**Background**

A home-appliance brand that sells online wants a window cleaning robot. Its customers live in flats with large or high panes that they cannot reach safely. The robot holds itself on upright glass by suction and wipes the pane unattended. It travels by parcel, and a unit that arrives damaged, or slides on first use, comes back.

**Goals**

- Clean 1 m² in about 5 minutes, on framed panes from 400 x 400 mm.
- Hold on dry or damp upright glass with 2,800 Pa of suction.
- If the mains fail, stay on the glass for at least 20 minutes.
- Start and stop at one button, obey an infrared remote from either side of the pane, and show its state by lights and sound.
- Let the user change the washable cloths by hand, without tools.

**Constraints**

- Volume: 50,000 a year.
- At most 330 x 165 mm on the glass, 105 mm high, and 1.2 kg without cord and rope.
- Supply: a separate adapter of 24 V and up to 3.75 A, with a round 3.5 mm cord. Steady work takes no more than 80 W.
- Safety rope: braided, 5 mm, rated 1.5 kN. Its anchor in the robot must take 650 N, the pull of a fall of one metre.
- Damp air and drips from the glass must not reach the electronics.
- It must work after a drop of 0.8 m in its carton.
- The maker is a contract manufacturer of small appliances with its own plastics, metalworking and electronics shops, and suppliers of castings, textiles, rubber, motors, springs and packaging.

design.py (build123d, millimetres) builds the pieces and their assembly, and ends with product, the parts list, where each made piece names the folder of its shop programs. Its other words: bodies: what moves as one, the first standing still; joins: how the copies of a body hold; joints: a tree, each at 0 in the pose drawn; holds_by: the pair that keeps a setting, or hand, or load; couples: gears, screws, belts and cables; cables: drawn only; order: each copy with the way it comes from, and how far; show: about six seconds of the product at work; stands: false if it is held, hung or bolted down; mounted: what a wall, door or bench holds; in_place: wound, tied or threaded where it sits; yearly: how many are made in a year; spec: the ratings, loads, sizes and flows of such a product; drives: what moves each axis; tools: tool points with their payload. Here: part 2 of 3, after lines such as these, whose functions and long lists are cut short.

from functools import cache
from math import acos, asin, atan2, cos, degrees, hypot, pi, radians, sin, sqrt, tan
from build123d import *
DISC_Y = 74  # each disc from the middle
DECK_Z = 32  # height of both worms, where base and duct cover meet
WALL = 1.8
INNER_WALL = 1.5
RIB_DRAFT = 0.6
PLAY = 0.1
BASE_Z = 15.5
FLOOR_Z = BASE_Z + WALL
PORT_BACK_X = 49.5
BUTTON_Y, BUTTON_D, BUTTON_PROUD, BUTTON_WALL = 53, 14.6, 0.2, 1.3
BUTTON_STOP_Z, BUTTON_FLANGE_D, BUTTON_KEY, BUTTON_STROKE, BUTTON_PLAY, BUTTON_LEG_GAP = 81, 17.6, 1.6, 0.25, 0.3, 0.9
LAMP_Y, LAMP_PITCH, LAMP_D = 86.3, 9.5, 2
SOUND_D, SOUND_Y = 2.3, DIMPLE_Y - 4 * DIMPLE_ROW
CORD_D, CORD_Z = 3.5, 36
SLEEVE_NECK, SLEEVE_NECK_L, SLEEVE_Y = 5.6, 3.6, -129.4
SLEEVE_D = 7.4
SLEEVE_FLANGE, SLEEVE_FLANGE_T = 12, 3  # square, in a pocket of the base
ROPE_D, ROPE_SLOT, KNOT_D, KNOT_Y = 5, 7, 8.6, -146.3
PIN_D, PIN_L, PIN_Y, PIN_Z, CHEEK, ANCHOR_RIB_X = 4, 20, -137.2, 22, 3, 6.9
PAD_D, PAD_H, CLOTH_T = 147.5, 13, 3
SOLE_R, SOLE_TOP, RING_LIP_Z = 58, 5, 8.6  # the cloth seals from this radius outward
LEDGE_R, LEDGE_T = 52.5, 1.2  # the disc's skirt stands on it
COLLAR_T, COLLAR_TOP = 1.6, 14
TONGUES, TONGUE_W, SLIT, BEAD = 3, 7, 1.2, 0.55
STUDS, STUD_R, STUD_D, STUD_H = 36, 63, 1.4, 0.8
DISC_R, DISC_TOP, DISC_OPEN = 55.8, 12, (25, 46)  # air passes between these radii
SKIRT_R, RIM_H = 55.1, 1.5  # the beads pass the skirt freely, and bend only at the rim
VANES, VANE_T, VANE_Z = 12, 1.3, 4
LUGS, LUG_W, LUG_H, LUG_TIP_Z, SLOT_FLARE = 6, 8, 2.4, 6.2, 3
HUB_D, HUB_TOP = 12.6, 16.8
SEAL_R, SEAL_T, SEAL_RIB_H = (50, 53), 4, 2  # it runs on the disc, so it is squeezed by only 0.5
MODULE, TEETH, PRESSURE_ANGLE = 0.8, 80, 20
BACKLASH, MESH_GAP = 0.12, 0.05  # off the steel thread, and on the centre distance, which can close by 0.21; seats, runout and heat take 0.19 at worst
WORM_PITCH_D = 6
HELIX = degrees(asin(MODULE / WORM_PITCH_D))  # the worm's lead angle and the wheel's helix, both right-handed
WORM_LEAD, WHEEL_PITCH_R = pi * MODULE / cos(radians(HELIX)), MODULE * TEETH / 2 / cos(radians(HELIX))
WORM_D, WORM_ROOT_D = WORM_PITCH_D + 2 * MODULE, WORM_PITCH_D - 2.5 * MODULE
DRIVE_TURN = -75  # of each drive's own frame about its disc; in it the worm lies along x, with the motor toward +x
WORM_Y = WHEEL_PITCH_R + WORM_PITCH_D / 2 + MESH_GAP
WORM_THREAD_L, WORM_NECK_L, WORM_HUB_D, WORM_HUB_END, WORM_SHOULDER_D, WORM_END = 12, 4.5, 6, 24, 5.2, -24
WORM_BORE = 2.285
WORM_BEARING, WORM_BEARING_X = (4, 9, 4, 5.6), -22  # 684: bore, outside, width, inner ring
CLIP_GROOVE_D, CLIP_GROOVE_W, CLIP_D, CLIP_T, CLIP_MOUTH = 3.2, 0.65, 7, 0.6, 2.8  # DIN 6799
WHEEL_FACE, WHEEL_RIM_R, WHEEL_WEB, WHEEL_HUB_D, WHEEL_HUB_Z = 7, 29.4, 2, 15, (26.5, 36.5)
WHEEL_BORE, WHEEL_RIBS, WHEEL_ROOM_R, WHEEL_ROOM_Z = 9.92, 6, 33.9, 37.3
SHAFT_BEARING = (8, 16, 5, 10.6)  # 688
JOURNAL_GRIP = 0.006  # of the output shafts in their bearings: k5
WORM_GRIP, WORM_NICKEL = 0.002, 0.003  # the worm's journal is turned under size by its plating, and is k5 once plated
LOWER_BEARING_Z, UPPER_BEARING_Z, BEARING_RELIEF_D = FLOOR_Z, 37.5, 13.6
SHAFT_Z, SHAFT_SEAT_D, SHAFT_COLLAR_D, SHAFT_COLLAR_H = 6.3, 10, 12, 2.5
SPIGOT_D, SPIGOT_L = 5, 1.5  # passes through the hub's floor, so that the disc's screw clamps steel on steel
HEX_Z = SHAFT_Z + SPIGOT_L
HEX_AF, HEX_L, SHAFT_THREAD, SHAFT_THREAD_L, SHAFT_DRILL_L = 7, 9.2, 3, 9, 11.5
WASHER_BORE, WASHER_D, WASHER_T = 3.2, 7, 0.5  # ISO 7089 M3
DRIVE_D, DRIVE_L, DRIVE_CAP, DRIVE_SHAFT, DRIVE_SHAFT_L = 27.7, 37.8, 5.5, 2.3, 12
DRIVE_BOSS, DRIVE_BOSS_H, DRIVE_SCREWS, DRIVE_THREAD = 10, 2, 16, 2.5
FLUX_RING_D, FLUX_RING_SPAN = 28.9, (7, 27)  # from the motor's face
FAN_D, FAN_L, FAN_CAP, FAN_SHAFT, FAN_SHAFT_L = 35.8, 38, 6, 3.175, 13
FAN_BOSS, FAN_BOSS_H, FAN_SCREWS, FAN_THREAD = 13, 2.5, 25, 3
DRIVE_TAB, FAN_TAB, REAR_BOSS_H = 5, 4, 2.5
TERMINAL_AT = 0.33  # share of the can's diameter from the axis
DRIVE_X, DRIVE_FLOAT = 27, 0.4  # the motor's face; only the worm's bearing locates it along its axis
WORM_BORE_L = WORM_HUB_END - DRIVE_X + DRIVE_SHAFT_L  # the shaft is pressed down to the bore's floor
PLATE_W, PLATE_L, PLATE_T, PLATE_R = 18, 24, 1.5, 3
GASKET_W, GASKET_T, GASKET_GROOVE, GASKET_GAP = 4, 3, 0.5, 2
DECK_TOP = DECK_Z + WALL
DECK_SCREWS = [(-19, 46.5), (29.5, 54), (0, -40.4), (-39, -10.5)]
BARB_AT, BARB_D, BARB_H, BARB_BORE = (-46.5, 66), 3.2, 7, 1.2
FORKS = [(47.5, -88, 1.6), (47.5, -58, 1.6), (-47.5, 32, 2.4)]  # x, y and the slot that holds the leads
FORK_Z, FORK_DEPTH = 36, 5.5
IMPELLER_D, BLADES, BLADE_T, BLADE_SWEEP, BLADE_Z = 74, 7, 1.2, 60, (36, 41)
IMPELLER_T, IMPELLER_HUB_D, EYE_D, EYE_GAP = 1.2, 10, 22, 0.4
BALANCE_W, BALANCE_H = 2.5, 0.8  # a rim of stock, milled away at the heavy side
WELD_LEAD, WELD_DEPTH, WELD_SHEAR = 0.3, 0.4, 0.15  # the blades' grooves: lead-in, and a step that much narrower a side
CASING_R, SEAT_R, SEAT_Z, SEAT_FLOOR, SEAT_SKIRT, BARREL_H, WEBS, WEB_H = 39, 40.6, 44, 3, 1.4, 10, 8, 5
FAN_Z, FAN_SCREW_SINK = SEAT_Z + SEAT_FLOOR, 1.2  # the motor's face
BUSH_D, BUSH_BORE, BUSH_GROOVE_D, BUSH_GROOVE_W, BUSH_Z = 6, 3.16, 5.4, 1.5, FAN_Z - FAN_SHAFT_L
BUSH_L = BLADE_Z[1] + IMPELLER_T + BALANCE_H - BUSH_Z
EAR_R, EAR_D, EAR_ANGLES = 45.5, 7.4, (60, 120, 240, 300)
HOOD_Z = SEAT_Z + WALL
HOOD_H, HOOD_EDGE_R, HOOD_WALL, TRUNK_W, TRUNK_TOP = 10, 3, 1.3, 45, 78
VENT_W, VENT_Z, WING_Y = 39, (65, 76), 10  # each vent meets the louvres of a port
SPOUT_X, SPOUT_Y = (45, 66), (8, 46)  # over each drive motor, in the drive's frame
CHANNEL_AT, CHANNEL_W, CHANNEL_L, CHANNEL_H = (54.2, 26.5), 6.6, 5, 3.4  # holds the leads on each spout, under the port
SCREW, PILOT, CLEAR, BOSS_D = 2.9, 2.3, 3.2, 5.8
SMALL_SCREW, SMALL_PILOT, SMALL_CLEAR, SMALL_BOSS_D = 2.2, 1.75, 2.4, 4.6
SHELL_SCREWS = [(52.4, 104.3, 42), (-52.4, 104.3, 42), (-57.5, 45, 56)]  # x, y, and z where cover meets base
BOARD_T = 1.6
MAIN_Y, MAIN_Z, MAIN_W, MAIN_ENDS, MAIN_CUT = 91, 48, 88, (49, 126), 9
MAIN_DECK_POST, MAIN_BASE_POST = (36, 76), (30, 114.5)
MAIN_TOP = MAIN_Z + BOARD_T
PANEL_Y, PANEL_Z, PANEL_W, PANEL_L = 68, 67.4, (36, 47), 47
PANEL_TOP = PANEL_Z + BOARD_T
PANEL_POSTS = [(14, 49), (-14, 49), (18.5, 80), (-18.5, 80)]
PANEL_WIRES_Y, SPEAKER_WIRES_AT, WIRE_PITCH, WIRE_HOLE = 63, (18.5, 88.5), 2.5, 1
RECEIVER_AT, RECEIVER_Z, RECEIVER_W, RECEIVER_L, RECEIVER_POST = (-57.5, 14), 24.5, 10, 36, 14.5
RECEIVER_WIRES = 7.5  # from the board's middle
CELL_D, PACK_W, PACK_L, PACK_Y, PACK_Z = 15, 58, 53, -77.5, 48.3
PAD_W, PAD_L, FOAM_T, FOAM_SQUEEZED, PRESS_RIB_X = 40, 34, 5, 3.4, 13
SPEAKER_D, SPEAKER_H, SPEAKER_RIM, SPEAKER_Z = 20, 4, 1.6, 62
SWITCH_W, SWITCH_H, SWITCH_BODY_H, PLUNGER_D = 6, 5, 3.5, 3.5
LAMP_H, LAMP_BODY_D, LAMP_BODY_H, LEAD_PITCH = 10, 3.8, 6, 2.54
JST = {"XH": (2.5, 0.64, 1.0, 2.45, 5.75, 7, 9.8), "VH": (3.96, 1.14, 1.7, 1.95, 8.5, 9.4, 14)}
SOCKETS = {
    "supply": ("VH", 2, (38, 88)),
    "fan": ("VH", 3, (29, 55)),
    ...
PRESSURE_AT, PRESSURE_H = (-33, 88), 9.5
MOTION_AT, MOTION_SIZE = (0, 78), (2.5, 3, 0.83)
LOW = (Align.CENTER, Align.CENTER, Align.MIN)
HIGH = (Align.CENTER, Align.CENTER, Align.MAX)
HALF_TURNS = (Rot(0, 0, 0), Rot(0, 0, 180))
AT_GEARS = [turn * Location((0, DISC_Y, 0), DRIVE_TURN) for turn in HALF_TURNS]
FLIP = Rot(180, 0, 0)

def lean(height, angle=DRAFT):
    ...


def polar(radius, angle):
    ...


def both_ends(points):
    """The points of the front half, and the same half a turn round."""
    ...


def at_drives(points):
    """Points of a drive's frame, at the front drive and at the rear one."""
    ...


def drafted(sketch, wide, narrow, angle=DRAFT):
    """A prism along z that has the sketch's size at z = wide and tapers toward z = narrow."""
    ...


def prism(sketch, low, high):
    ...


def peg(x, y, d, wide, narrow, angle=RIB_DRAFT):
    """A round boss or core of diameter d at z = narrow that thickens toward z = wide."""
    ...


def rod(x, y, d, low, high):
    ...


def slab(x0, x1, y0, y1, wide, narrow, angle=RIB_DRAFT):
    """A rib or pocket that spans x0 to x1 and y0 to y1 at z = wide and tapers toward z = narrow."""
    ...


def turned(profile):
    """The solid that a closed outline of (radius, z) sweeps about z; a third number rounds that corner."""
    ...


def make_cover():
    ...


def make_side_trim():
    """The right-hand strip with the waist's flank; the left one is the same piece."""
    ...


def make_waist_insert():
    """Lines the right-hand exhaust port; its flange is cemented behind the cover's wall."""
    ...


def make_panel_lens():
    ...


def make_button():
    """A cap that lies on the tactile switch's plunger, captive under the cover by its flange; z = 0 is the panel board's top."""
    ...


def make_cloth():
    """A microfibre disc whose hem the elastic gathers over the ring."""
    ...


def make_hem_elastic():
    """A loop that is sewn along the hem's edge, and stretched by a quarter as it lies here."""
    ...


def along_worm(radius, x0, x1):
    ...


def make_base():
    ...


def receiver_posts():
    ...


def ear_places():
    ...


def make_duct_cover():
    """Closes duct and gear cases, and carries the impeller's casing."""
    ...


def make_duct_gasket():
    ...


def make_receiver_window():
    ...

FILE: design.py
def make_cord_sleeve():
    """Its square neck is clamped between cover and base, and its square flange lies in the base's pocket. Its axis is z, outward up."""
    neck = SLEEVE_NECK_L / 2
    with BuildPart() as sleeve:
        Box(SLEEVE_NECK, SLEEVE_NECK, SLEEVE_NECK_L)
        add(turned([(0, neck), (SLEEVE_D / 2, neck), (SLEEVE_D / 2, neck + 1.6, 0.5), (CORD_D / 2 + 0.9, neck + 2.6), (0, neck + 2.6)]))
        with Locations((0, 0, -neck)):
            Box(SLEEVE_FLANGE, SLEEVE_FLANGE, SLEEVE_FLANGE_T, align=HIGH)
        Cylinder(CORD_D / 2, 20, mode=Mode.SUBTRACT)
    return sleeve.part


def make_battery_pad():
    with BuildPart() as pad:
        with BuildSketch():
            RectangleRounded(PAD_W, PAD_L, 3)
        extrude(amount=FOAM_T)
    return pad.part


# ---------------------------------------------------------------- disc drives


def make_motor_plate():
    with BuildPart() as plate:
        with BuildSketch():
            RectangleRounded(PLATE_L, PLATE_W, PLATE_R)
            Circle(DRIVE_BOSS / 2 + 0.05, mode=Mode.SUBTRACT)
            with GridLocations(DRIVE_SCREWS, 0, 2, 1):
                Circle(DRIVE_THREAD / 2 + 0.1, mode=Mode.SUBTRACT)
        extrude(amount=PLATE_T)
    return plate.part


def worm_groove_half(radius):
    """Half the width of the worm's groove at that radius."""
    return (WORM_LEAD / 2 + BACKLASH) / 2 + (radius - WORM_PITCH_D / 2) * tan(radians(PRESSURE_ANGLE))


def worm_outline():
    """(radius, z) from the hub's end to the journal's; z = 0 is the middle of the mesh."""
    bore, _, width, _ = WORM_BEARING
    hub, half, shoulder, journal = WORM_HUB_D / 2, WORM_THREAD_L / 2, WORM_BEARING_X + width, (bore + WORM_GRIP) / 2 - WORM_NICKEL
    tip, neck, run_out = WORM_D / 2, WORM_ROOT_D / 2 - 0.05, half + WORM_NECK_L
    return [(hub - 0.3, WORM_HUB_END), (hub, WORM_HUB_END - 0.3), (hub, run_out), (neck, run_out), (neck, half), (tip, half - tip + neck),
            (tip, tip - neck - half), (neck, -half), (neck, -run_out), (WORM_SHOULDER_D / 2, -run_out), (WORM_SHOULDER_D / 2, shoulder), (journal, shoulder),
            (journal, WORM_END + 0.3), (journal - 0.3, WORM_END)]


def make_worm():
    """Single start, right-handed; pressed on the motor's shaft until that meets the bore's floor. Its bearing stands between a shoulder and a clip."""
    root, over = WORM_ROOT_D / 2, WORM_D / 2 + 0.2
    floor = WORM_HUB_END - WORM_BORE_L
    bore = [(0, floor), (WORM_BORE / 2, floor), (WORM_BORE / 2, WORM_HUB_END - 0.3), (WORM_BORE / 2 + 0.3, WORM_HUB_END)]
    with BuildSketch(Plane.XZ) as section:
        Polygon(*((r, side * worm_groove_half(r)) for r, side in ((root, -1), (over, -1), (over, 1), (root, 1))), align=None)
    one_turn = Solid.sweep(section.sketch.face(), Wire(Edge.make_helix(WORM_LEAD, WORM_LEAD, root)), is_frenet=True)
    with BuildPart() as worm:
        add(turned([*bore, *worm_outline(), (0, WORM_END)]))
        with BuildSketch(Plane.XY.offset(WORM_BEARING_X)):
            Circle(WORM_D / 2)
            Circle(CLIP_GROOVE_D / 2, mode=Mode.SUBTRACT)
        extrude(amount=-CLIP_GROOVE_W, mode=Mode.SUBTRACT)
        for k in range(-3, 3):
            add(one_turn.moved(Pos(0, 0, k * WORM_LEAD)), mode=Mode.SUBTRACT, clean=False)
    return worm.part


def wheel_plan():
    """Involute teeth of full thickness, with round roots; each flank is an arc through three of its points."""
    pitch, step = WHEEL_PITCH_R, 360 / TEETH
    base = pitch * cos(atan2(tan(radians(PRESSURE_ANGLE)), cos(radians(HELIX))))
    tip, foot, root = pitch + MODULE, pitch - MODULE, pitch - 1.25 * MODULE
    involute = lambda r: degrees(tan(acos(base / r)) - acos(base / r))
    half = lambda r: step / 4 + involute(pitch) - involute(r)
    with BuildSketch() as plan:
        with BuildLine():
            for angle in (k * step for k in range(TEETH)):
                for side in (-1, 1):
                    ThreePointArc(*(polar(r, angle + side * half(r)) for r in (foot, pitch, tip)))
                Line(polar(tip, angle - half(tip)), polar(tip, angle + half(tip)))
                ThreePointArc(polar(foot, angle + half(foot)), polar(root, angle + step / 2), polar(foot, angle + step - half(foot)))
        make_face()
    return plan.sketch


def wheel_on(rim):
    """Web, ribs and hub in a rim that is toothed or plain; z = 0 is the worm's plane."""
    low, high = (z - DECK_Z for z in WHEEL_HUB_Z)
    hub, face, web = WHEEL_HUB_D / 2, WHEEL_FACE / 2, WHEEL_WEB / 2
    with BuildPart() as wheel:
        add(rim)
        for s in (1, -1):
            add(turned([(0, s * web), (WHEEL_RIM_R - 0.1, s * web, 0.6), (WHEEL_RIM_R, s * (face + 0.1)), (0, s * (face + 0.1))]), mode=Mode.SUBTRACT)
        add(turned([(0, low), (hub - 0.1, low), (hub, 0), (hub - 0.1, high), (0, high)]))
        add([slab(hub - 1, WHEEL_RIM_R + 1, -0.7, 0.7, 0, s * (face - 0.4)).moved(Rot(0, 0, k * 360 / WHEEL_RIBS)) for k in range(WHEEL_RIBS) for s in (1, -1)])
        r = WHEEL_BORE / 2
        add(turned([(0, low), (r + 0.5, low), (r, low + 0.5), (r, high), (0, high)]), mode=Mode.SUBTRACT)
    return wheel.part


def make_worm_wheel():
    """The teeth slant by the worm's lead angle."""
    twist = degrees(WHEEL_FACE * tan(radians(HELIX)) / WHEEL_PITCH_R)
    start = wheel_plan().face().moved(Location((0, 0, -WHEEL_FACE / 2), -twist / 2))
    return wheel_on(Solid.extrude_linear_with_rotation(start, (0, 0, -WHEEL_FACE / 2), (0, 0, WHEEL_FACE), twist))


def shaft_outline():
    """(radius, z) from the disc's end up."""
    spigot, journal, seat, collar = SPIGOT_D / 2, (SHAFT_BEARING[0] + JOURNAL_GRIP) / 2, SHAFT_SEAT_D / 2, SHAFT_COLLAR_D / 2
    lower, wheel, upper = LOWER_BEARING_Z + SHAFT_BEARING[2], WHEEL_HUB_Z[0], UPPER_BEARING_Z
    top = upper + SHAFT_BEARING[2]
    return [(spigot - 0.3, SHAFT_Z), (spigot, SHAFT_Z + 0.3), (spigot, HEX_Z), (journal - 0.4, HEX_Z), (journal, HEX_Z + 0.4), (journal, lower), (seat, lower),
            (seat, wheel - SHAFT_COLLAR_H), (collar, wheel - SHAFT_COLLAR_H),
            (collar, wheel), (seat, wheel), (seat, upper - 0.8), (seat - 0.3, upper), (journal, upper), (journal, top - 0.4), (journal - 0.4, top)]


def make_output_shaft():
    """Knurled under the wheel; a hexagon drives the disc."""
    tap_drill = SHAFT_THREAD - 0.5
    with BuildPart() as shaft:
        add(turned([(0, SHAFT_Z), *shaft_outline(), (0, shaft_outline()[-1][1])]))
        with BuildSketch(Plane.XY.offset(HEX_Z)):
            Circle(SHAFT_COLLAR_D)
            RegularPolygon(HEX_AF / 2, 6, major_radius=False, mode=Mode.SUBTRACT)
        extrude(amount=HEX_L, mode=Mode.SUBTRACT)
        thread, drill = SHAFT_Z + SHAFT_THREAD_L, SHAFT_Z + SHAFT_DRILL_L
        add(turned([(0, SHAFT_Z), (SHAFT_THREAD / 2, SHAFT_Z), (SHAFT_THREAD / 2, thread), (tap_drill / 2, thread), (tap_drill / 2, drill), (0, drill + 0.3 * tap_drill)]), mode=Mode.SUBTRACT)
    return shaft.part


def round_the_rim(half, reach):
    """Six lugs or slots on the disc's rim: half gives (y, z) of one side, from the tip up; they run out to the radius reach."""
    with BuildPart() as one:
        with BuildSketch(Plane.YZ.offset(SKIRT_R - 1)):
            Polygon(*half, *((-y, z) for y, z in half[::-1]), align=None)
        extrude(amount=reach - SKIRT_R + 1)
        add(peg(0, 0, 2 * reach - 0.2, COLLAR_TOP + 1, SOLE_TOP), mode=Mode.INTERSECT)
    return [one.part.moved(Rot(0, 0, k * 360 / LUGS)) for k in range(LUGS)]


def make_disc():
    """Air passes between the vanes; the seal runs on the outer ring. The lugs' points find the ring's slots before its beads meet the rim."""
    under, inner, outer, rim = DISC_TOP - INNER_WALL, *DISC_OPEN, DISC_TOP - RIM_H
    with BuildPart() as disc:
        add(turned([(0, DISC_TOP), (inner, DISC_TOP), (inner - 0.15, VANE_Z + 2), (inner - 1.4, VANE_Z + 2), (inner - 1.55, under, 0.5), (0, under)]))
        add(turned([(outer, DISC_TOP), (DISC_R, DISC_TOP), (DISC_R, rim), (SKIRT_R + 0.05, rim - 1.4), (SKIRT_R - 0.08, SOLE_TOP + 0.3), (SKIRT_R - 0.35, SOLE_TOP),
                    (SKIRT_R - 1.4, SOLE_TOP), (SKIRT_R - 1.55, under, 0.5), (outer, under)]))
        add([peg(0, 0, HUB_D - 0.15, DISC_TOP - 1, z) for z in (SHAFT_Z, HUB_TOP)])
        for k in range(VANES):
            start = HUB_D / 2 - 0.8 if k % 2 else inner - 1
            vane = slab(start, LEDGE_R - 0.5, -VANE_T / 2 - 0.1, VANE_T / 2 + 0.1, DISC_TOP, VANE_Z)
            tip = slab(LEDGE_R - 2, SKIRT_R - 0.7, -VANE_T / 2 - 0.1, VANE_T / 2 + 0.1, DISC_TOP, SOLE_TOP + 0.5)
            add([piece.moved(Rot(0, 0, (k + 0.5) * 360 / VANES)) for piece in (vane, tip)])
        add(round_the_rim([(0.4, LUG_TIP_Z), (LUG_W / 2, DISC_TOP - LUG_H), (LUG_W / 2, DISC_TOP)], DISC_R + COLLAR_T + 0.2))
        with BuildSketch(Plane.XY.offset(HEX_Z)):
            RegularPolygon(HEX_AF / 2 + 0.01, 6, major_radius=False)
        extrude(amount=HEX_L, taper=-0.5, mode=Mode.SUBTRACT)
        add(turned([(0, HUB_TOP - 1), (HEX_AF / 2 - 0.3, HUB_TOP - 1), (HEX_AF / 2 + 0.7, HUB_TOP), (0, HUB_TOP)]), mode=Mode.SUBTRACT)
        add(rod(0, 0, SPIGOT_D + 2 * PLAY, 0, DISC_TOP), mode=Mode.SUBTRACT)
    return disc.part


def make_disc_seal():
    with BuildPart() as seal:
        with BuildSketch():
            Circle(SEAL_R[1])
            Circle(SEAL_R[0], mode=Mode.SUBTRACT)
        extrude(amount=SEAL_T)
    return seal.part


def make_cloth_ring():
    """Presses the cloth on the glass. Six V-mouthed slots take the disc's lugs; three tongues snap over its rim, and let go on their ramps at 20 N each."""
    edge, bore, round_r = PAD_D / 2 - CLOTH_T, DISC_R + 0.1, PAD_H / 2 - CLOTH_T
    crest = DISC_TOP + BEAD + 0.05
    bead = turned([(bore + 0.3, DISC_TOP - 0.35), (bore + 0.3, COLLAR_TOP), (DISC_R - BEAD, crest + 0.2), (DISC_R - BEAD, crest)])
    with BuildPart() as ring:
        with BuildSketch(Plane.XZ):
            with BuildLine():
                Line((SOLE_R, CLOTH_T), (edge - round_r, CLOTH_T))
                RadiusArc((edge - round_r, CLOTH_T), (edge, PAD_H / 2), -round_r)
                Polyline((edge, PAD_H / 2), (edge - 0.8, RING_LIP_Z), (edge - 2, RING_LIP_Z), (edge - 2.1, SOLE_TOP + 1), (edge - 3.1, SOLE_TOP),
                         (bore + COLLAR_T + 0.2, SOLE_TOP), (bore + COLLAR_T, COLLAR_TOP), (bore + 0.5, COLLAR_TOP), (bore + 0.1, COLLAR_TOP - 0.8),
                         (bore, SOLE_TOP), (LEDGE_R, SOLE_TOP), (LEDGE_R, SOLE_TOP - LEDGE_T), (SOLE_R - 0.5, SOLE_TOP - LEDGE_T), (SOLE_R, CLOTH_T))
            make_face()
        revolve(axis=Axis.Z)
        side = LUG_W / 2 + 0.2
        slot = [(0.6, LUG_TIP_Z - 0.3), (side, DISC_TOP - LUG_H - 0.3), (side + 0.03, DISC_TOP), (side + SLOT_FLARE, COLLAR_TOP), (side + SLOT_FLARE, COLLAR_TOP + 0.5)]
        add(round_the_rim(slot, DISC_R + 4), mode=Mode.SUBTRACT)
        for turn in (Rot(0, 0, k * 360 / TONGUES + 180 / LUGS) for k in range(TONGUES)):
            add((bead & slab(0, PAD_D, -(TONGUE_W + SLIT) / 2, (TONGUE_W + SLIT) / 2, SOLE_TOP, COLLAR_TOP + 1)).moved(turn))
            add([slab(DISC_R - 2, DISC_R + 4, s * TONGUE_W / 2, s * (TONGUE_W / 2 + SLIT), COLLAR_TOP + 1, SOLE_TOP).moved(turn) for s in (1, -1)], mode=Mode.SUBTRACT)
        with Locations((0, 0, CLOTH_T)):  # studs that take the cloth round with the ring
            with PolarLocations(STUD_R, STUDS):
                Cone(STUD_D / 2 - 0.25, STUD_D / 2, STUD_H, align=HIGH)
    return ring.part


# ---------------------------------------------------------------- fan


def blade_plan(grow=0):
    """One blade, curved backward for a fan that turns anticlockwise seen from above."""
    r0, r1 = EYE_D / 2 + 1.5, IMPELLER_D / 2 - 0.9
    with BuildSketch() as plan:
        with BuildLine(mode=Mode.PRIVATE) as spine:
            ThreePointArc(polar(r0, 0), polar((r0 + r1) / 2, -0.56 * BLADE_SWEEP), polar(r1, -BLADE_SWEEP))
        SlotArc(spine.line.edge(), BLADE_T + 0.12 + 2 * grow)
    return plan.sketch


def bush_outline():
    """(radius, z) of the impeller bush's outside, from its lower end up."""
    r, groove, low, high = BUSH_D / 2, BUSH_GROOVE_D / 2, (BUSH_L - BUSH_GROOVE_W) / 2, (BUSH_L + BUSH_GROOVE_W) / 2
    return [(r, 0), (r, low), (groove, low), (groove, high), (r, high), (r, BUSH_L)]


def make_impeller_bush():
    """Knurled and grooved for the impeller that is moulded round it; pressed on the motor's shaft until both ends meet the anvil."""
    r = BUSH_BORE / 2
    with BuildPart() as bush:
        add(turned([(r, 0), *bush_outline(), (r + 0.3, BUSH_L), (r, BUSH_L - 0.3)]))
    return bush.part


def make_impeller():
    """Once the shroud is welded on, the rotor is balanced to 0.05 g mm by milling into the rim on its back."""
    low, high = BLADE_Z
    hub, rim, back, top = IMPELLER_HUB_D / 2, IMPELLER_D / 2, high + IMPELLER_T, BUSH_Z + BUSH_L
    with BuildPart() as impeller:
        add(turned([(hub - 0.6, BUSH_Z), (hub, high, 1.5), (rim, high), (rim, top), (rim - BALANCE_W + 0.5, top), (rim - BALANCE_W, back), (hub + 1.5, back), (hub + 1, top),
                    *((r, z + BUSH_Z) for r, z in bush_outline()[::-1])]))
        blade = drafted(blade_plan(), high + 0.5, low, RIB_DRAFT)
        add([blade.moved(Rot(0, 0, k * 360 / BLADES)) for k in range(BLADES)])
    return impeller.part


def make_impeller_shroud():
    """Its eye dips into the duct cover. Each blade's end stands on the steps of a groove, a shear joint; drawn before the horn sinks it to the floor."""
    eye, top, t = EYE_D / 2, BLADE_Z[0] + WELD_LEAD, INNER_WALL
    with BuildPart() as shroud:
        add(turned([(eye, DECK_Z), (eye + IMPELLER_T - 0.05, DECK_Z), (eye + IMPELLER_T, top - t, 0.4), (IMPELLER_D / 2, top - t), (IMPELLER_D / 2, top), (eye + 0.1, top, 1.2)]))
        for groove in (prism(blade_plan(), BLADE_Z[0], top + 1), prism(blade_plan(-WELD_SHEAR - 0.06), BLADE_Z[0] - WELD_DEPTH, top + 1)):
            add([groove.moved(Rot(0, 0, k * 360 / BLADES)) for k in range(BLADES)], mode=Mode.SUBTRACT)
    return shroud.part


def ears(low):
    with BuildPart() as plates:
        with BuildSketch(Plane.XY.offset(low)):
            for angle in EAR_ANGLES:
                with Locations(Location(polar(EAR_R - EAR_D / 2, angle), angle)):
                    SlotOverall(2 * EAR_D, EAR_D)
            Circle(SEAT_R - 1, mode=Mode.SUBTRACT)
            with Locations(*ear_places()):
                Circle(CLEAR / 2, mode=Mode.SUBTRACT)
        extrude(amount=WALL)
    return plates.part


def make_motor_seat():
    """Its skirt centres it on the impeller's casing; the air rises between the webs, and two wings close the hood's trunk from below."""
    can, top, rim, foot = FAN_D / 2 + 0.15, SEAT_Z + BARREL_H, SEAT_R + SEAT_SKIRT, SEAT_Z - SEAT_SKIRT
    with BuildPart() as seat:
        with BuildSketch(Plane.XY.offset(SEAT_Z)):
            for turn in HALF_TURNS:
                with Locations(turn * Pos(0, WING_Y)):
                    Rectangle(PORT_BACK_X, WING_Y + TRUNK_W / 2, align=(Align.MIN, Align.MAX))
            Circle(SEAT_R, mode=Mode.SUBTRACT)
        extrude(amount=WALL)
        add(turned([(CASING_R, SEAT_Z), (SEAT_R - 0.07, SEAT_Z), (SEAT_R - 0.05, foot + 0.4), (SEAT_R + 0.3, foot), (rim, foot), (rim, HOOD_Z), (CASING_R, HOOD_Z)]))
        add(turned([(FAN_BOSS / 2 + 0.05, SEAT_Z), (can + 1.8, SEAT_Z), (can + 1.6, top), (can + 0.5, top), (can + 0.1, top - 0.6), (can, FAN_Z), (FAN_BOSS / 2 + 0.05, FAN_Z)]))
        add(ears(SEAT_Z))
        web = slab(can + 1, CASING_R - 0.15, -0.75, 0.75, SEAT_Z, SEAT_Z + WEB_H) + slab(CASING_R - 2, CASING_R + 1, -0.75, 0.75, SEAT_Z, HOOD_Z)
        add([web.moved(Rot(0, 0, (k + 0.5) * 360 / WEBS)) for k in range(WEBS)])
        with Locations(Plane.XY.offset(SEAT_Z).rotated((180, 0, 0))):
            with GridLocations(FAN_SCREWS, 0, 2, 1):
                CounterBoreHole(FAN_THREAD / 2 + 0.2, WASHER_D / 2 + 0.2, FAN_SCREW_SINK, SEAT_FLOOR + 0.1)
    return seat.part


def hood_body(depth):
    """The hood at that depth under its outside: a dome over the seat, the trunk from port to port, and a spout over each drive motor."""
    foot, roof = HOOD_Z - bool(depth), HOOD_Z + HOOD_H - depth
    inset = depth - lean(HOOD_Z - foot, RIB_DRAFT)
    with BuildPart() as body:
        add(turned([(0, foot), (SEAT_R - inset, foot), (SEAT_R - depth - 0.15, roof, HOOD_EDGE_R - depth), (0, roof)]))
        add(slab(inset - PORT_BACK_X, PORT_BACK_X - inset, inset - TRUNK_W / 2, TRUNK_W / 2 - inset, foot, TRUNK_TOP - depth))
        spout = slab(SPOUT_X[0] + inset, SPOUT_X[1] - inset, SPOUT_Y[0] + inset, SPOUT_Y[1] - inset, foot, roof)
        add([spout.moved(at) for at in AT_GEARS])
    return body.part


def hood_notches():
    """Where the spouts straddle the drive motors."""
    return [along_worm(FLUX_RING_D / 2 + 0.5, SPOUT_X[0] - 2, SPOUT_X[1] + 4).moved(at) for at in AT_GEARS]


def hood_vent():
    return Solid.make_box(6, VENT_W, VENT_Z[1] - VENT_Z[0], Plane((PORT_BACK_X - 3, -VENT_W / 2, VENT_Z[0])))


def make_exhaust_hood():
    """Keeps the exhaust from boards and battery: it washes the fan motor's can and leaves by the ports, and a third of it is blown over the drive motors."""
    (x, y), roof = CHANNEL_AT, HOOD_Z + HOOD_H
    with BuildPart() as hood:
        add(hood_body(0))
        add(ears(HOOD_Z))
        for side in (1, -1):
            cheek = slab(x + side * CHANNEL_W / 2, x + side * (CHANNEL_W / 2 + INNER_WALL), y - CHANNEL_L / 2, y + CHANNEL_L / 2, roof - 0.5, roof + CHANNEL_H)
            add([cheek.moved(turn) for turn in HALF_TURNS])
        add(hood_body(HOOD_WALL), mode=Mode.SUBTRACT)
        add([*hood_notches(), *(hood_vent().moved(turn) for turn in HALF_TURNS)], mode=Mode.SUBTRACT)
        low = TRUNK_TOP - HOOD_WALL
        add(turned([(0, low - 0.1), (FAN_D / 2 + 0.7, low - 0.1), (FAN_D / 2 + 0.2, low + 0.4), (FAN_D / 2 + 0.2, TRUNK_TOP), (0, TRUNK_TOP)]), mode=Mode.SUBTRACT)
    return hood.part


# ---------------------------------------------------------------- boards


def row(count, pitch):
    return [((k - (count - 1) / 2) * pitch, 0) for k in range(count)]


def main_holes():
    return [(side * x, y - MAIN_Y) for x, y in (MAIN_DECK_POST, MAIN_BASE_POST) for side in (1, -1)]


def main_outline():
    x, (y0, y1) = MAIN_W / 2, (y - MAIN_Y for y in MAIN_ENDS)
    return [(-x, y0), (x, y0), (x, y1 - 2 * MAIN_CUT), (x - MAIN_CUT, y1), (MAIN_CUT - x, y1), (-x, y1 - 2 * MAIN_CUT)]


def panel_outline():
    (x0, x1), y = (w / 2 for w in PANEL_W), PANEL_L / 2
    return [(-x0, -y), (x0, -y), (x1, 8), (x1, y), (-x1, y), (-x1, 8)]


def receiver_outline():
    x, y = RECEIVER_W / 2, RECEIVER_L / 2
    return [(-x, -y), (x, -y), (x, y), (-x, y)]


def bare_board(outline, holes):
    """holes: (diameter, places)."""
    with BuildPart() as board:
        with BuildSketch():
            Polygon(*outline, align=None)
            for d, places in holes:
                with Locations(*places):
                    Circle(d / 2, mode=Mode.SUBTRACT)
        extrude(amount=BOARD_T)
    return board.part


def socket_pins(name):
    """Where a socket's pins stand, in the product's frame."""
    family, pins, (x, y) = SOCKETS[name]
    return [(x + dx, y) for dx, _ in row(pins, JST[family][0])]


def make_main_board():
    pins = [(JST[SOCKETS[name][0]][2], [(x, y - MAIN_Y) for x, y in socket_pins(name)]) for name in SOCKETS]
    return bare_board(main_outline(), [(CLEAR, main_holes()), *pins])


def panel_wires():
    """The holes of the ribbon and of the speaker's pair, in the panel board's frame."""
    x, y = SPEAKER_WIRES_AT
    return [(pin_x, PANEL_WIRES_Y - PANEL_Y) for pin_x, _ in socket_pins("panel")], [(x + dx, y - PANEL_Y) for dx, _ in row(2, WIRE_PITCH)]


def make_panel_board():
    posts = [(x, y - PANEL_Y) for x, y in PANEL_POSTS]
    leads = [(x + dx, LAMP_Y - PANEL_Y) for x, _ in row(3, LAMP_PITCH) for dx, _ in row(2, LEAD_PITCH)]
    ribbon, pair = panel_wires()
    return bare_board(panel_outline(), [(SMALL_CLEAR, posts), (0.9, leads), (WIRE_HOLE, ribbon + pair)])


def make_receiver_board():
    wires = [(x, RECEIVER_WIRES) for x, _ in row(3, WIRE_PITCH)]
    return bare_board(receiver_outline(), [(SMALL_CLEAR, [(0, RECEIVER_POST), (0, -RECEIVER_POST)]), (WIRE_HOLE, wires)])


# ---------------------------------------------------------------- bought parts


def can_motor(d, length, cap, shaft, boss, boss_h, screws, thread, tab):
    """A brushed motor's fixed part: its face on z = 0, the can below, screws and terminals along x."""
    with BuildPart() as motor:
        Cylinder(d / 2, length - cap, align=HIGH)
        fillet(motor.faces().sort_by(Axis.Z)[-1].edges(), 0.9)
        Cylinder(d / 2 - 0.5, length, align=HIGH)
        Cylinder(boss / 2, boss_h, align=LOW)
        with Locations((0, 0, -length)):
            Cylinder(boss / 2, REAR_BOSS_H, align=HIGH)
            with GridLocations(2 * TERMINAL_AT * d, 0, 2, 1):
                Box(0.4, d / 10, tab, align=HIGH)
            with PolarLocations(0.31 * d, 4, 45):  # cooling slots in the end cap
                Box(0.06 * d, 0.22 * d, 4, mode=Mode.SUBTRACT)
        with GridLocations(screws, 0, 2, 1):
            Cylinder(thread / 2, 8, mode=Mode.SUBTRACT)
        Hole(shaft / 2 + 0.02)
    return motor.part

def motor_shaft(d, out, length):
    """Its rear end stands bare in the boss, where the press bears on it."""
    with BuildPart() as shaft:
        with Locations((0, 0, out)):
            Cylinder(d / 2, out + length + REAR_BOSS_H, align=HIGH)
        chamfer(shaft.edges().group_by(Axis.Z)[-1], 0.4)
    return shaft.part


def make_drive_motor():
    start, end = FLUX_RING_SPAN
    with BuildPart() as motor:
        add(can_motor(DRIVE_D, DRIVE_L, DRIVE_CAP, DRIVE_SHAFT, DRIVE_BOSS, DRIVE_BOSS_H, DRIVE_SCREWS, DRIVE_THREAD, DRIVE_TAB))
        add(turned([(DRIVE_D / 2 - 1, -start), (DRIVE_D / 2 - 1, -end), (FLUX_RING_D / 2, -end), (FLUX_RING_D / 2, -start)]))
    return motor.part


def make_drive_motor_shaft():
    return motor_shaft(DRIVE_SHAFT, DRIVE_SHAFT_L, DRIVE_L)


def make_fan_motor():
    return can_motor(FAN_D, FAN_L, FAN_CAP, FAN_SHAFT, FAN_BOSS, FAN_BOSS_H, FAN_SCREWS, FAN_THREAD, FAN_TAB)


def make_fan_motor_shaft():
    return motor_shaft(FAN_SHAFT, FAN_SHAFT_L, FAN_L)


def make_inner_ring(bore, outside, width, ring):
    with BuildPart() as inner:
        Cylinder(ring / 2, width, align=LOW)
        Hole(bore / 2)
    return inner.part


def make_outer_ring(bore, outside, width, ring):
    """With the balls and seals."""
    r, seal = ring / 2 + 0.05, outside / 2 - (ring - bore) / 2
    return turned([(r, 0.3), (seal, 0.3), (seal, 0), (outside / 2, 0), (outside / 2, width), (seal, width), (seal, width - 0.3), (r, width - 0.3)])


def make_worm_clip():
    with BuildPart() as clip:
        with BuildSketch():
            Circle(CLIP_D / 2)
            Circle(CLIP_GROOVE_D / 2, mode=Mode.SUBTRACT)
            Rectangle(CLIP_D, CLIP_MOUTH, align=(Align.MIN, Align.CENTER), mode=Mode.SUBTRACT)
        extrude(amount=CLIP_T)
    return clip.part


def pan_screw(d, length, head, height, point, tip):
    """The origin lies under the head, the shank points down."""
    with BuildPart() as screw:
        add(turned([(0, -length), (tip / 2, -length), (d / 2, point - length), (d / 2, 0), (head / 2, 0), (head / 2, 0.5 * height), (0.3 * head, height), (0, height)]))
        with Locations((0, 0, height)):
            for turn in (0, 90):
                Box(0.5 * head, 0.12 * head, height, rotation=(0, 0, turn), mode=Mode.SUBTRACT)
    return screw.part


def make_tapping_screw(d, length):
    return pan_screw(d, length, 1.9 * d, 0.83 * d, 0.8 * d, 0.2 * d)


def make_plate_screw():
    return pan_screw(DRIVE_THREAD, 4, 5, 2.1, 0.3, 1.9)


def make_disc_screw():
    return pan_screw(SHAFT_THREAD, 8, 5.6, 2.4, 0.35, 2.3)


def make_fan_screw():
    with BuildPart() as screw:
        add(turned([(0, -5), (1.15, -5), (FAN_THREAD / 2, -4.65), (FAN_THREAD / 2, 0), (2.85, 0), (2.85, 0.25), (2.3, 1.1, 2), (1.15, 1.65), (0, 1.65)]))
        with BuildSketch(Plane.XY.offset(1.65)):
            RegularPolygon(1, 6, major_radius=False)
        extrude(amount=-1.1, mode=Mode.SUBTRACT)
    return screw.part


def make_washer():
    with BuildPart() as washer:
        Cylinder(WASHER_D / 2, WASHER_T, align=LOW)
        Hole(WASHER_BORE / 2)
    return washer.part


def make_rope_pin():
    with BuildPart() as pin:
        Cylinder(PIN_D / 2, PIN_L, align=LOW)
        chamfer(pin.edges().filter_by(GeomType.CIRCLE), 0.4)
    return pin.part


def make_rope_eye():
    """The safety rope's end: a turn round the pin, whose axis is x, and the knot."""
    r, knot = (PIN_D + ROPE_D) / 2, KNOT_Y - PIN_Y
    with BuildPart() as eye:
        add(Solid.make_torus(r + 0.05, ROPE_D / 2, Plane((0, 0, 0), (0, 1, 0), (1, 0, 0))))
        bulge, core = KNOT_D / 2, ROPE_D / 2 - 0.3
        coils = turned([(0, -4.2), (core, -4.2), (bulge, -2.6, 1.6), (bulge, -0.9, 1), (bulge - 0.7, 0), (bulge, 0.9, 1), (bulge, 2.6, 1.6), (core + 0.7, 3.8), (0, 3.8)])
        add(coils.moved(Pos(0, knot, 0) * Rot(-90, 0, 0)))
    return eye.part


def make_battery():
    """Four 14500 cells side by side in a sleeve, with their protection board."""
    with BuildPart() as pack:
        with BuildSketch(Plane.XZ):
            with Locations((0, CELL_D / 2)):
                SlotOverall(PACK_W, CELL_D)
        extrude(amount=PACK_L / 2, both=True)
        fillet(pack.faces().filter_by(Axis.Y).edges(), 1)
    return pack.part


def make_speaker():
    """The rim's front lies on z = 0, the magnet below."""
    r = SPEAKER_D / 2
    with BuildPart() as speaker:
        add(turned([(0, -0.9), (3.6, -1.3), (r - SPEAKER_RIM, -0.5), (r - SPEAKER_RIM, 0), (r, 0), (r, -1), (r - 1.9, -1), (r - 2.3, -2.5), (5, -2.5), (5, -SPEAKER_H, 0.5), (0, -SPEAKER_H)]))
        with Locations((0, -6.2, -2.5)):
            Box(3.8, 1.7, 0.6, align=HIGH)  # solder pads
    return speaker.part


def make_switch():
    with BuildPart() as switch:
        Box(SWITCH_W, SWITCH_W, SWITCH_BODY_H, align=LOW)
        with GridLocations(0, 4.5, 1, 2):
            Box(SWITCH_W + 3, 0.7, 0.3, align=LOW)
        with Locations((0, 0, SWITCH_BODY_H - 1 - BUTTON_STROKE)):
            Cylinder(PLUNGER_D / 2 + 0.05, 2, align=LOW, mode=Mode.SUBTRACT)
    return switch.part


def make_switch_plunger():
    with BuildPart() as plunger:
        with Locations((0, 0, SWITCH_H)):
            Cylinder(PLUNGER_D / 2, SWITCH_H - SWITCH_BODY_H + 1, align=HIGH)
    return plunger.part


def make_lamp():
    """A tower LED on its spacer."""
    with BuildPart() as lamp:
        Cylinder(LAMP_BODY_D / 2, LAMP_BODY_H, align=LOW)
        Cylinder(LAMP_D / 2, LAMP_H, align=LOW)
        with Locations(*row(2, LEAD_PITCH)):
            Box(0.5, 0.5, BOARD_T + 1, align=HIGH)
    return lamp.part


def make_motion_sensor():
    with BuildPart() as sensor:
        Box(*MOTION_SIZE, align=LOW)
    return sensor.part


def make_socket(family, pins):
    pitch, pin, _, end, depth, height, _ = JST[family]
    length = (pins - 1) * pitch + 2 * end
    with BuildPart() as socket:
        Box(length, depth, height, align=LOW)
        with Locations((0, 0, 2)):
            Box(length - 1.4, depth - 1.4, height, align=LOW, mode=Mode.SUBTRACT)
            with Locations((0, -depth / 2)):
                Box(1.4, 2, height, align=LOW, mode=Mode.SUBTRACT)  # keyway
        with Locations(*row(pins, pitch)):
            Box(pin, pin, BOARD_T + 1.4, align=HIGH)
    return socket.part


def make_plug(family, pins):
    pitch, _, _, end, depth, height, top = JST[family]
    length = (pins - 1) * pitch + 2 * end
    with BuildPart() as plug:
        with Locations((0, 0, 2)):
            Box(length - 1.4, depth - 1.36, top - 2, align=LOW)
            with Locations((0, 0.7 - depth / 2)):
                Box(1.2, 1.2, height - 2, align=LOW)  # key
        with Locations((0, 0, top)):
            Box(length - 0.2, depth - 1.4, 1, align=HIGH)
    return plug.part


# ---------------------------------------------------------------- places

AT_DISC = [turn * Pos(0, DISC_Y, 0) for turn in HALF_TURNS]
AT_WORM = [at * Location(Plane((0, WORM_Y, DECK_Z), (0, -1, 0), (1, 0, 0))) for at in AT_GEARS]
AT_DRIVE = [at * Location(Plane((DRIVE_X, WORM_Y, DECK_Z), (0, 0, 1), (-1, 0, 0))) for at in AT_GEARS]
AT_WASHERS = [*(at * Pos(0, 0, SHAFT_Z) * FLIP for at in AT_DISC), *(Pos(x, 0, SEAT_Z + FAN_SCREW_SINK) * FLIP for x in (-FAN_SCREWS / 2, FAN_SCREWS / 2))]
AT_FAN = Pos(0, 0, FAN_Z) * FLIP
AT_BUTTON = Pos(0, BUTTON_Y, PANEL_TOP)
AT_SHAFT_BEARINGS = [at * Pos(0, 0, z) for at in AT_DISC for z in (LOWER_BEARING_Z, UPPER_BEARING_Z)]
AT_LAMPS = [Pos(x, LAMP_Y, PANEL_TOP) for x, _ in row(3, LAMP_PITCH)]


def at_sockets(family, pins):
    return [Pos(*at, MAIN_TOP) for f, n, at in SOCKETS.values() if (f, n) == (family, pins)]


if __name__ == "__main__":
    trim, insert, cloth, ring, disc, seal = make_side_trim(), make_waist_insert(), make_cloth(), make_cloth_ring(), make_disc(), make_disc_seal()
    shaft, wheel, worm, plate = make_output_shaft(), make_worm_wheel(), make_worm(), make_motor_plate()
    motor, motor_axle, lamp = make_drive_motor(), make_drive_motor_shaft(), make_lamp()
    big_inner, big_outer = make_inner_ring(*SHAFT_BEARING), make_outer_ring(*SHAFT_BEARING)
    small_inner, small_outer, clip = make_inner_ring(*WORM_BEARING), make_outer_ring(*WORM_BEARING), make_worm_clip()
    screw, long_screw, small_screw = make_tapping_screw(SCREW, 9.5), make_tapping_screw(SCREW, 22), make_tapping_screw(SMALL_SCREW, 6.5)
    plate_screw, disc_screw, fan_screw, washer, elastic = make_plate_screw(), make_disc_screw(), make_fan_screw(), make_washer(), make_hem_elastic()
    assembly = Compound(children=[
        Location() * make_base(),  # Base-1
        Location() * make_cover(),  # Cover-1
        *[turn * trim for turn in HALF_TURNS],  # Side trim
        *[turn * insert for turn in HALF_TURNS],  # Waist insert
        Location() * make_panel_lens(),  # Panel lens-1
        AT_BUTTON * make_button(),  # Button-1
        Location() * make_duct_cover(),  # Duct cover-1
        Pos(0, 0, DECK_Z + GASKET_GROOVE - GASKET_T) * make_duct_gasket(),  # Duct gasket-1
        *[at * cloth for at in AT_DISC],  # Cloth
        *[at * elastic for at in AT_DISC],  # Hem elastic
        *[at * ring for at in AT_DISC],  # Cloth ring
        *[at * disc for at in AT_DISC],  # Disc
        *[at * Pos(0, 0, BASE_Z - SEAL_T) * seal for at in AT_DISC],  # Disc seal
        *[at * washer for at in AT_WASHERS],  # Washer
        *[at * Pos(0, 0, WASHER_T) * disc_screw for at in AT_WASHERS[:2]],  # Disc screw
        *[at * shaft for at in AT_DISC],  # Output shaft
        *[at * Pos(0, 0, DECK_Z) * wheel for at in AT_GEARS],  # Worm wheel
        *[at * big_inner for at in AT_SHAFT_BEARINGS],  # Shaft bearing inner
        *[at * big_outer for at in AT_SHAFT_BEARINGS],  # Shaft bearing outer
        *[at * worm for at in AT_WORM],  # Worm
        *[at * Pos(0, 0, WORM_BEARING_X) * small_inner for at in AT_WORM],  # Worm bearing inner
        *[at * Pos(0, 0, WORM_BEARING_X) * small_outer for at in AT_WORM],  # Worm bearing outer
        *[at * Pos(0, 0, WORM_BEARING_X - CLIP_T) * clip for at in AT_WORM],  # Worm clip
        *[at * motor for at in AT_DRIVE],  # Drive motor
        *[at * motor_axle for at in AT_DRIVE],  # Drive motor shaft
        *[at * plate for at in AT_DRIVE],  # Motor plate
        *[at * Pos(x, 0, PLATE_T) * plate_screw for at in AT_DRIVE for x, _ in row(2, DRIVE_SCREWS)],  # Plate screw
        Location() * make_motor_seat(),  # Motor seat-1
        Location() * make_exhaust_hood(),  # Exhaust hood-1
        Location() * make_impeller(),  # Impeller-1
        Pos(0, 0, BUSH_Z) * make_impeller_bush(),  # Impeller bush-1
        Location() * make_impeller_shroud(),  # Impeller shroud-1
        AT_FAN * make_fan_motor(),  # Fan motor-1
        AT_FAN * make_fan_motor_shaft(),  # Fan motor shaft-1
        *[at * Pos(0, 0, WASHER_T) * fan_screw for at in AT_WASHERS[2:]],  # Fan screw
        *[Pos(x, y, HOOD_Z + WALL) * long_screw for x, y in ear_places()],  # Hood screw
        *[Pos(x, y, DECK_TOP) * screw for x, y in at_drives(DECK_SCREWS)],  # Deck screw
        *[Pos(x, y, z - WALL) * FLIP * screw for x, y, z in both_ends(SHELL_SCREWS)],  # Shell screw
        Pos(0, MAIN_Y, MAIN_Z) * make_main_board(),  # Main board-1
        *[Pos(x, y + MAIN_Y, MAIN_TOP) * screw for x, y in main_holes()],  # Board screw
        *[at * make_socket("VH", 2) for at in at_sockets("VH", 2)],  # Power socket
        *[at * make_plug("VH", 2) for at in at_sockets("VH", 2)],  # Power plug
        *[at * make_socket("VH", 3) for at in at_sockets("VH", 3)],  # Fan socket
        *[at * make_plug("VH", 3) for at in at_sockets("VH", 3)],  # Fan plug
        *[at * make_socket("VH", 4) for at in at_sockets("VH", 4)],  # Battery socket
        *[at * make_plug("VH", 4) for at in at_sockets("VH", 4)],  # Battery plug
        *[at * make_socket("XH", 2) for at in at_sockets("XH", 2)],  # Two-pin socket
        *[at * make_plug("XH", 2) for at in at_sockets("XH", 2)],  # Two-pin plug
        *[at * make_socket("XH", 3) for at in at_sockets("XH", 3)],  # Three-pin socket
        *[at * make_plug("XH", 3) for at in at_sockets("XH", 3)],  # Three-pin plug
        *[at * make_socket("XH", 9) for at in at_sockets("XH", 9)],  # Panel socket
        *[at * make_plug("XH", 9) for at in at_sockets("XH", 9)],  # Panel plug
        Pos(*MOTION_AT, MAIN_TOP) * make_motion_sensor(),  # Motion sensor-1
        Pos(0, PANEL_Y, PANEL_Z) * make_panel_board(),  # Panel board-1
        *[Pos(x, y, PANEL_Z) * FLIP * small_screw for x, y in PANEL_POSTS],  # Panel screw
        AT_BUTTON * make_switch(),  # Switch-1
        AT_BUTTON * make_switch_plunger(),  # Switch plunger-1
        AT_LAMPS[0] * lamp,  # Red lamp-1
        AT_LAMPS[1] * lamp,  # Blue lamp-1
        AT_LAMPS[2] * lamp,  # Green lamp-1
        Pos(0, SOUND_Y, SPEAKER_Z) * make_speaker(),  # Speaker-1
        Pos(*RECEIVER_AT, RECEIVER_Z + BOARD_T) * Rot(0, 180, 0) * make_receiver_board(),  # Receiver board-1
        *[Pos(x, y, RECEIVER_Z + BOARD_T) * small_screw for x, y in receiver_posts()],  # Receiver screw
        Pos(*RECEIVER_AT, FLOOR_Z) * make_receiver_window(),  # Receiver window-1
        Pos(0, PACK_Y, PACK_Z) * make_battery(),  # Battery-1
        Pos(0, PACK_Y, PACK_Z + CELL_D) * make_battery_pad(),  # Battery pad-1
        Pos(0, SLEEVE_Y, CORD_Z) * Rot(90, 0, 0) * make_cord_sleeve(),  # Cord sleeve-1
        Pos(-PIN_L / 2, PIN_Y, PIN_Z) * Rot(0, 90, 0) * make_rope_pin(),  # Rope pin-1
        Pos(0, PIN_Y, PIN_Z) * make_rope_eye(),  # Rope eye-1
    ])


# ---------------------------------------------------------------- harness


def lead(d, finish, *corners, bend=3.6):
    """A cable along straight runs, with each corner rounded to bend times its diameter."""
    points = [Vector(corner) for corner in corners]
    ways = [(b - a).normalized() for a, b in zip(points, points[1:])]
    through = [(points[0], ways[0])]
    for corner, before, after in zip(points[1:], ways, ways[1:]):
        back = bend * d * tan(radians(before.get_angle(after)) / 2)
        through += [(corner - before * back, before), (corner + after * back, after)]
    through.append((points[-1], ways[-1]))
    kept = [(p, way) for (p, way), (last, _) in zip(through, [(Vector(), None), *through]) if (p - last).length > 0.3]
    return {"d": d, "finish": finish, "through": [["body", [round(v, 2) for v in p], [round(v, 3) for v in way]] for p, way in kept]}


def into(name, pin, over):
    """The last two corners of a wire that drops from the height over into that pin of a plug."""
    x, y = socket_pins(name)[pin]
    return (x, y, over), (x, y, MAIN_TOP + JST[SOCKETS[name][0]][6])


def harness():
    red, black, white = "red plastic", "black plastic", "white plastic"
    tab_z, fan_tab = TERMINAL_AT * DRIVE_D, FAN_Z + FAN_L + FAN_TAB / 2
    front_tab, rear_tab = at_drives([(DRIVE_X + DRIVE_L + DRIVE_TAB, WORM_Y)])
    sleeve_end, pack_end, pack_z = SLEEVE_Y + SLEEVE_NECK_L / 2 + SLEEVE_FLANGE_T, PACK_Y + PACK_L / 2, PACK_Z + CELL_D / 2
    lane_x, lane_z = CHANNEL_AT[0], HOOD_Z + HOOD_H + 1  # under each port and through the channel on the hood's spout
    right_x, left_x = FORKS[0][0], FORKS[2][0]
    cables = [
        lead(CORD_D, "#3a3a3c plastic", (0, sleeve_end, CORD_Z), (0, -160, CORD_Z), (0, -200, PIN_Z)),
        lead(ROPE_D, "#2c2c2e", (0, KNOT_Y - 4, PIN_Z), (0, -160, PIN_Z), (0, -200, 12)),
        lead(4, "clear", (*BARB_AT, FLOOR_Z + BARB_H), (*BARB_AT, 72), (*PRESSURE_AT, 72), (*PRESSURE_AT, MAIN_TOP + PRESSURE_H), bend=3.2),
    ]
    for k, colour in enumerate((red, black)):
        s = 2 * k - 1
        cord_x, cord_z, drive_x, drive_z = lane_x - 2.4 + 1.7 * k, FORK_Z + 2.6 - 1.7 * k, lane_x + 1.1 + 1.4 * k, FORK_Z + 2.1 - 1.4 * k
        fan_x, (hole_x, hole_y) = socket_pins("fan")[2 * k][0], panel_wires()[1][k]
        cables += [
            lead(1.6, colour, (0.85 * s, sleeve_end, CORD_Z), (0.85 * s, -115, CORD_Z), (14, -116, cord_z + 1), (32, -114, cord_z + 1), (right_x, -96, cord_z), (right_x, -46, cord_z),
                 (cord_x, -22, 50), (cord_x, 10, lane_z), (cord_x, 38, lane_z), (socket_pins("supply")[k][0] + 3, 62, 70.5), *into("supply", k, 70.5)),
            lead(1.6, colour, (s * TERMINAL_AT * FAN_D, FAN_D / 20, fan_tab), (s * TERMINAL_AT * FAN_D, 20, fan_tab), (fan_x, 40, 72 - s), *into("fan", 2 * k, 70.5)),
            lead(1.3, colour, (*front_tab, DECK_Z - s * tab_z), (drive_x, 2 - 3 * k, DECK_Z - s * tab_z), (drive_x, 2 - 3 * k, lane_z), (drive_x, 42, lane_z),
                 (48 + 2 * k, 60 + 2 * k, 65), *into("front drive", k, 65 - s)),
            lead(1.3, colour, (*rear_tab, DECK_Z - s * tab_z), (-50, -8, DECK_Z - s * tab_z), (left_x + 0.55, 16, drive_z), (left_x + 0.55, 40 + k, drive_z), (left_x + 0.55, 52 + k, 52 - 1.4 * k),
                 (-44 + 1.5 * k, 60.5, 64.5), *into("rear drive", k, 64.5)),
            lead(0.8, colour, (s, SOUND_Y - 6.2 - s / 2, SPEAKER_Z - 3.5), (hole_x, 104 + s / 2, SPEAKER_Z - 3.5), (hole_x, hole_y + PANEL_Y, 62), (hole_x, hole_y + PANEL_Y, PANEL_Z)),
        ]
    for k, (d, colour) in enumerate(((1.6, black), (1.3, white), (1.3, white), (1.6, red))):
        dx = 1.6 * (k - 1.5)
        cables.append(lead(d, colour, (dx - 20, pack_end, pack_z), (dx - 20, -45.5 + dx / 2, pack_z), (-40, -41 + dx, lane_z + 0.5), (dx - lane_x, -36.5 + dx / 2, lane_z), (dx - lane_x, 27, lane_z),
                           (socket_pins("battery")[k][0], 42, 70.5), *into("battery", k, 70.5), bend=3.1))
    for k, colour in enumerate((red, white, black)):
        x, y, z = RECEIVER_AT[0] + (k - 1) * WIRE_PITCH, RECEIVER_AT[1] + RECEIVER_WIRES, FORK_Z + 2.8 - 1.1 * k
        cables.append(lead(1, colour, (x, y, RECEIVER_Z + BOARD_T), (x, y, z), (left_x - 0.65, 26, z), (left_x - 0.65, 36 + 0.7 * k, z), (left_x - 0.65, 46 + 0.7 * k, 56 - 1.1 * k),
                           (-43 + 0.6 * k, 58 - k, 66.5), (-35, 61.5 - 1.2 * k, 66.5), *into("receiver", k, 66.5), bend=3.1))
    # The cover's only lead is a ribbon that is creased into a fold behind the panel; it lets the cover stand 90 mm off while it is plugged in.
    loop = [(PANEL_WIRES_Y, PANEL_Z), (PANEL_WIRES_Y, 63.7), (37.5, 63.7), (37.5, 75), (29.5, 75), (29.5, 61), (84, 61), (89, 63.5)]
    return cables + [lead(1, white, *((x, y, z) for y, z in loop), *into("panel", k, 63.5)) for k, (x, _) in enumerate(socket_pins("panel"))]


# ---------------------------------------------------------------- product


def copies(name, count):
    return [f"{name}-{k + 1}" for k in range(count)]


def made(name, material, finish):
    return {name: {"folder": name.lower().replace(" ", "_"), "material": material, "finish": finish}}


def unit(name, bought, material, finish, grams, **more):
    return {name: {"bought": bought, "material": material, "finish": finish, "grams": grams, **more}}


def face_threads(spacing, d, pitch):
    return [{"male": False, "d": d, "pitch": pitch, "from": [x, 0, 0], "to": [x, 0, -3]} for x, _ in row(2, spacing)]


def pad_body(k):
    own = [f"{name}-{k}" for name in ("Cloth", "Hem elastic", "Cloth ring", "Disc", "Washer", "Disc screw", "Output shaft", "Worm wheel")]
    return own + [f"Shaft bearing inner-{2 * k - 1}", f"Shaft bearing inner-{2 * k}"]


def drive_joins(k):
    lower, upper = 2 * k - 1, 2 * k
    return [
        [f"Hem elastic-{k}", f"Cloth-{k}", "sew"], [f"Cloth ring-{k}", f"Disc-{k}", "snap"], [f"Worm wheel-{k}", f"Output shaft-{k}", "press"], [f"Worm-{k}", f"Drive motor shaft-{k}", "press"],
        *([f"Shaft bearing inner-{n}", f"Output shaft-{k}", "press"] for n in (lower, upper)), [f"Worm bearing inner-{k}", f"Worm-{k}", "press"],
        # crush ribs only centre the outer rings, which the shoulders of base and duct cover trap
        [f"Shaft bearing outer-{lower}", "Base-1", "press"], [f"Shaft bearing outer-{upper}", "Duct cover-1", "press"],
        [f"Worm clip-{k}", f"Worm-{k}", "snap"], [f"Disc seal-{k}", "Base-1", "glue"], [f"Side trim-{k}", "Cover-1", "glue"], [f"Waist insert-{k}", "Cover-1", "glue"],
    ]


def put(names, way=(0, 0, 1), travel=40):
    return {"put": [names] if isinstance(names, str) else names, "from": list(way), "travel": travel}


def bearing(kind, k):
    return [f"{kind} bearing inner-{k}", f"{kind} bearing outer-{k}"]


def worm_axis(k):
    """From the worm toward its motor."""
    return [round(v, 5) for v in (*polar(1, DRIVE_TURN + 180 * (k - 1)), 0)]


def drive_steps(k):
    inward = [-v for v in worm_axis(k)]
    return [
        put(bearing("Shaft", 2 * k - 1)),
        {"group": f"drive {k}", "steps": [{"put": [f"Drive motor-{k}", f"Drive motor shaft-{k}"]}, put(f"Motor plate-{k}", inward, 20),
                                          put([f"Plate screw-{2 * k - 1}", f"Plate screw-{2 * k}"], inward, 20), put(f"Worm-{k}", inward, 20), put(bearing("Worm", k), inward, 10),
                                          put(f"Worm clip-{k}", (-inward[1], inward[0], 0), 10)]},
        put(f"@drive {k}", travel=50),
        {"group": f"shaft {k}", "steps": [{"put": [f"Output shaft-{k}"]}, put(f"Worm wheel-{k}"), put(bearing("Shaft", 2 * k))]},
        {**put(f"@shaft {k}", travel=60), "lead": round(2 * pi * WHEEL_PITCH_R / tan(radians(HELIX))), "at": list(AT_DISC[k - 1].position)},  # the slanted teeth turn it 14 degrees as it drops
    ]


def pad_steps(k):
    return [
        put(f"Disc seal-{k}", DOWN, 20), put(f"Disc-{k}", DOWN, 20), put(f"Washer-{k}", DOWN, 20), put(f"Disc screw-{k}", DOWN, 20),
        {"group": f"pad {k}", "steps": [{"put": [f"Cloth ring-{k}"]}, *({"put": [f"{name}-{k}"], "in_place": "opened"} for name in ("Cloth", "Hem elastic"))]},  # sewn together first, then stretched over the ring
        put(f"@pad {k}", DOWN, 25),
    ]


DOWN = (0, 0, -1)
# Both kinds of motor are wound to order: a 385 can with a flux ring, and a short can with the face of a 540
SUPPRESSED = "suppressed inside by a varistor, chokes and 2.2 nF from each brush to the can"
DRIVE_MOTOR = f"brushed DC motor 385 with flux ring, 24 V, 8600 rpm, 7.2 ohm, stall 85 mN m at 3.3 A, {SUPPRESSED}"
FAN_MOTOR = f"brushed DC motor 35.8 x 38, 14.8 V 44 W, 20000 rpm at 15 mN m, stall 130 mN m, {SUPPRESSED}"
TACTILE_SWITCH = "tactile switch 6 x 6 x 5, surface mount, 3.5 N"
CONNECTORS = {"Power": ("VH", 2, "10 A"), "Fan": ("VH", 3, "10 A"), "Battery": ("VH", 4, "10 A"), "Two-pin": ("XH", 2, "3 A"), "Three-pin": ("XH", 3, "3 A"), "Panel": ("XH", 9, "3 A")}
SOCKET_COPIES, PLUG_COPIES = ([copy for name, (family, pins, _) in CONNECTORS.items() for copy in copies(f"{name} {half}", len(at_sockets(family, pins)))] for half in ("socket", "plug"))
LAMPS = ["Red lamp-1", "Blue lamp-1", "Green lamp-1"]
SCREWS = {"Deck screw": 2 * len(DECK_SCREWS), "Shell screw": 2 * len(SHELL_SCREWS), "Hood screw": len(EAR_ANGLES), "Board screw": 4, "Panel screw": len(PANEL_POSTS),
          "Receiver screw": 2, "Plate screw": 4, "Fan screw": 2}
BODY = [
    *(f"{name}-1" for name in ("Base", "Cover", "Panel lens", "Duct cover", "Duct gasket", "Motor seat", "Exhaust hood", "Fan motor", "Main board", "Motion sensor", "Panel board", "Switch",
                               "Speaker", "Receiver board", "Receiver window", "Battery", "Battery pad", "Cord sleeve", "Rope pin", "Rope eye")),
    *(copy for name in ("Side trim", "Waist insert", "Disc seal", "Worm bearing outer", "Drive motor", "Motor plate") for copy in copies(name, 2)),
    *(copy for name, count in SCREWS.items() for copy in copies(name, count)),
    *copies("Shaft bearing outer", 4), *copies("Washer", 4)[2:], *SOCKET_COPIES, *PLUG_COPIES, *LAMPS,
]

product = {
    "name": "Twin-pad window cleaning robot",
    "yearly": 50000,
    "pieces": {
        **made("Cover", "ABS", "#77787a paint"),
        **made("Side trim", "ABS", "#2e2e30 plastic"),
        **made("Waist insert", "ABS", "#c4c5c7 paint"),
        **made("Panel lens", "PC", "#08080a plastic"),
        **made("Button", "ABS", "#e2e2e2 plastic"),
        **made("Base", "PC-ABS", "#202022 plastic"),
        **made("Duct cover", "PC-ABS", "#202022 plastic"),
        **made("Duct gasket", "foam", "dark grey"),
        **made("Cloth", "fabric", "#d0d0d0"),  # microfibre pile
        **made("Cloth ring", "PP", "black plastic"),
        **made("Disc", "ABS", "black plastic"),
        **made("Disc seal", "foam", "grey"),  # extra-soft microcellular urethane, faced with PTFE film where the disc runs on it
        **made("Output shaft", "stainless steel 303", "stainless steel"),
        **made("Worm wheel", "acetal (POM)", "white plastic"),
        **made("Worm", "free-cutting steel 11SMnPb30", "nickel"),
        **made("Motor plate", "galvanised steel DX51D", "zinc steel"),
        **made("Motor seat", "PC-ABS", "black plastic"),
        **made("Exhaust hood", "PC-ABS", "black plastic"),
        **made("Impeller", "PA6-GF30", "#d8d2c0 plastic"),
        **made("Impeller bush", "free-cutting steel 11SMnPb30", "nickel"),
        **made("Impeller shroud", "PA6-GF30", "#d8d2c0 plastic"),
        **made("Main board", "FR4", "green"),
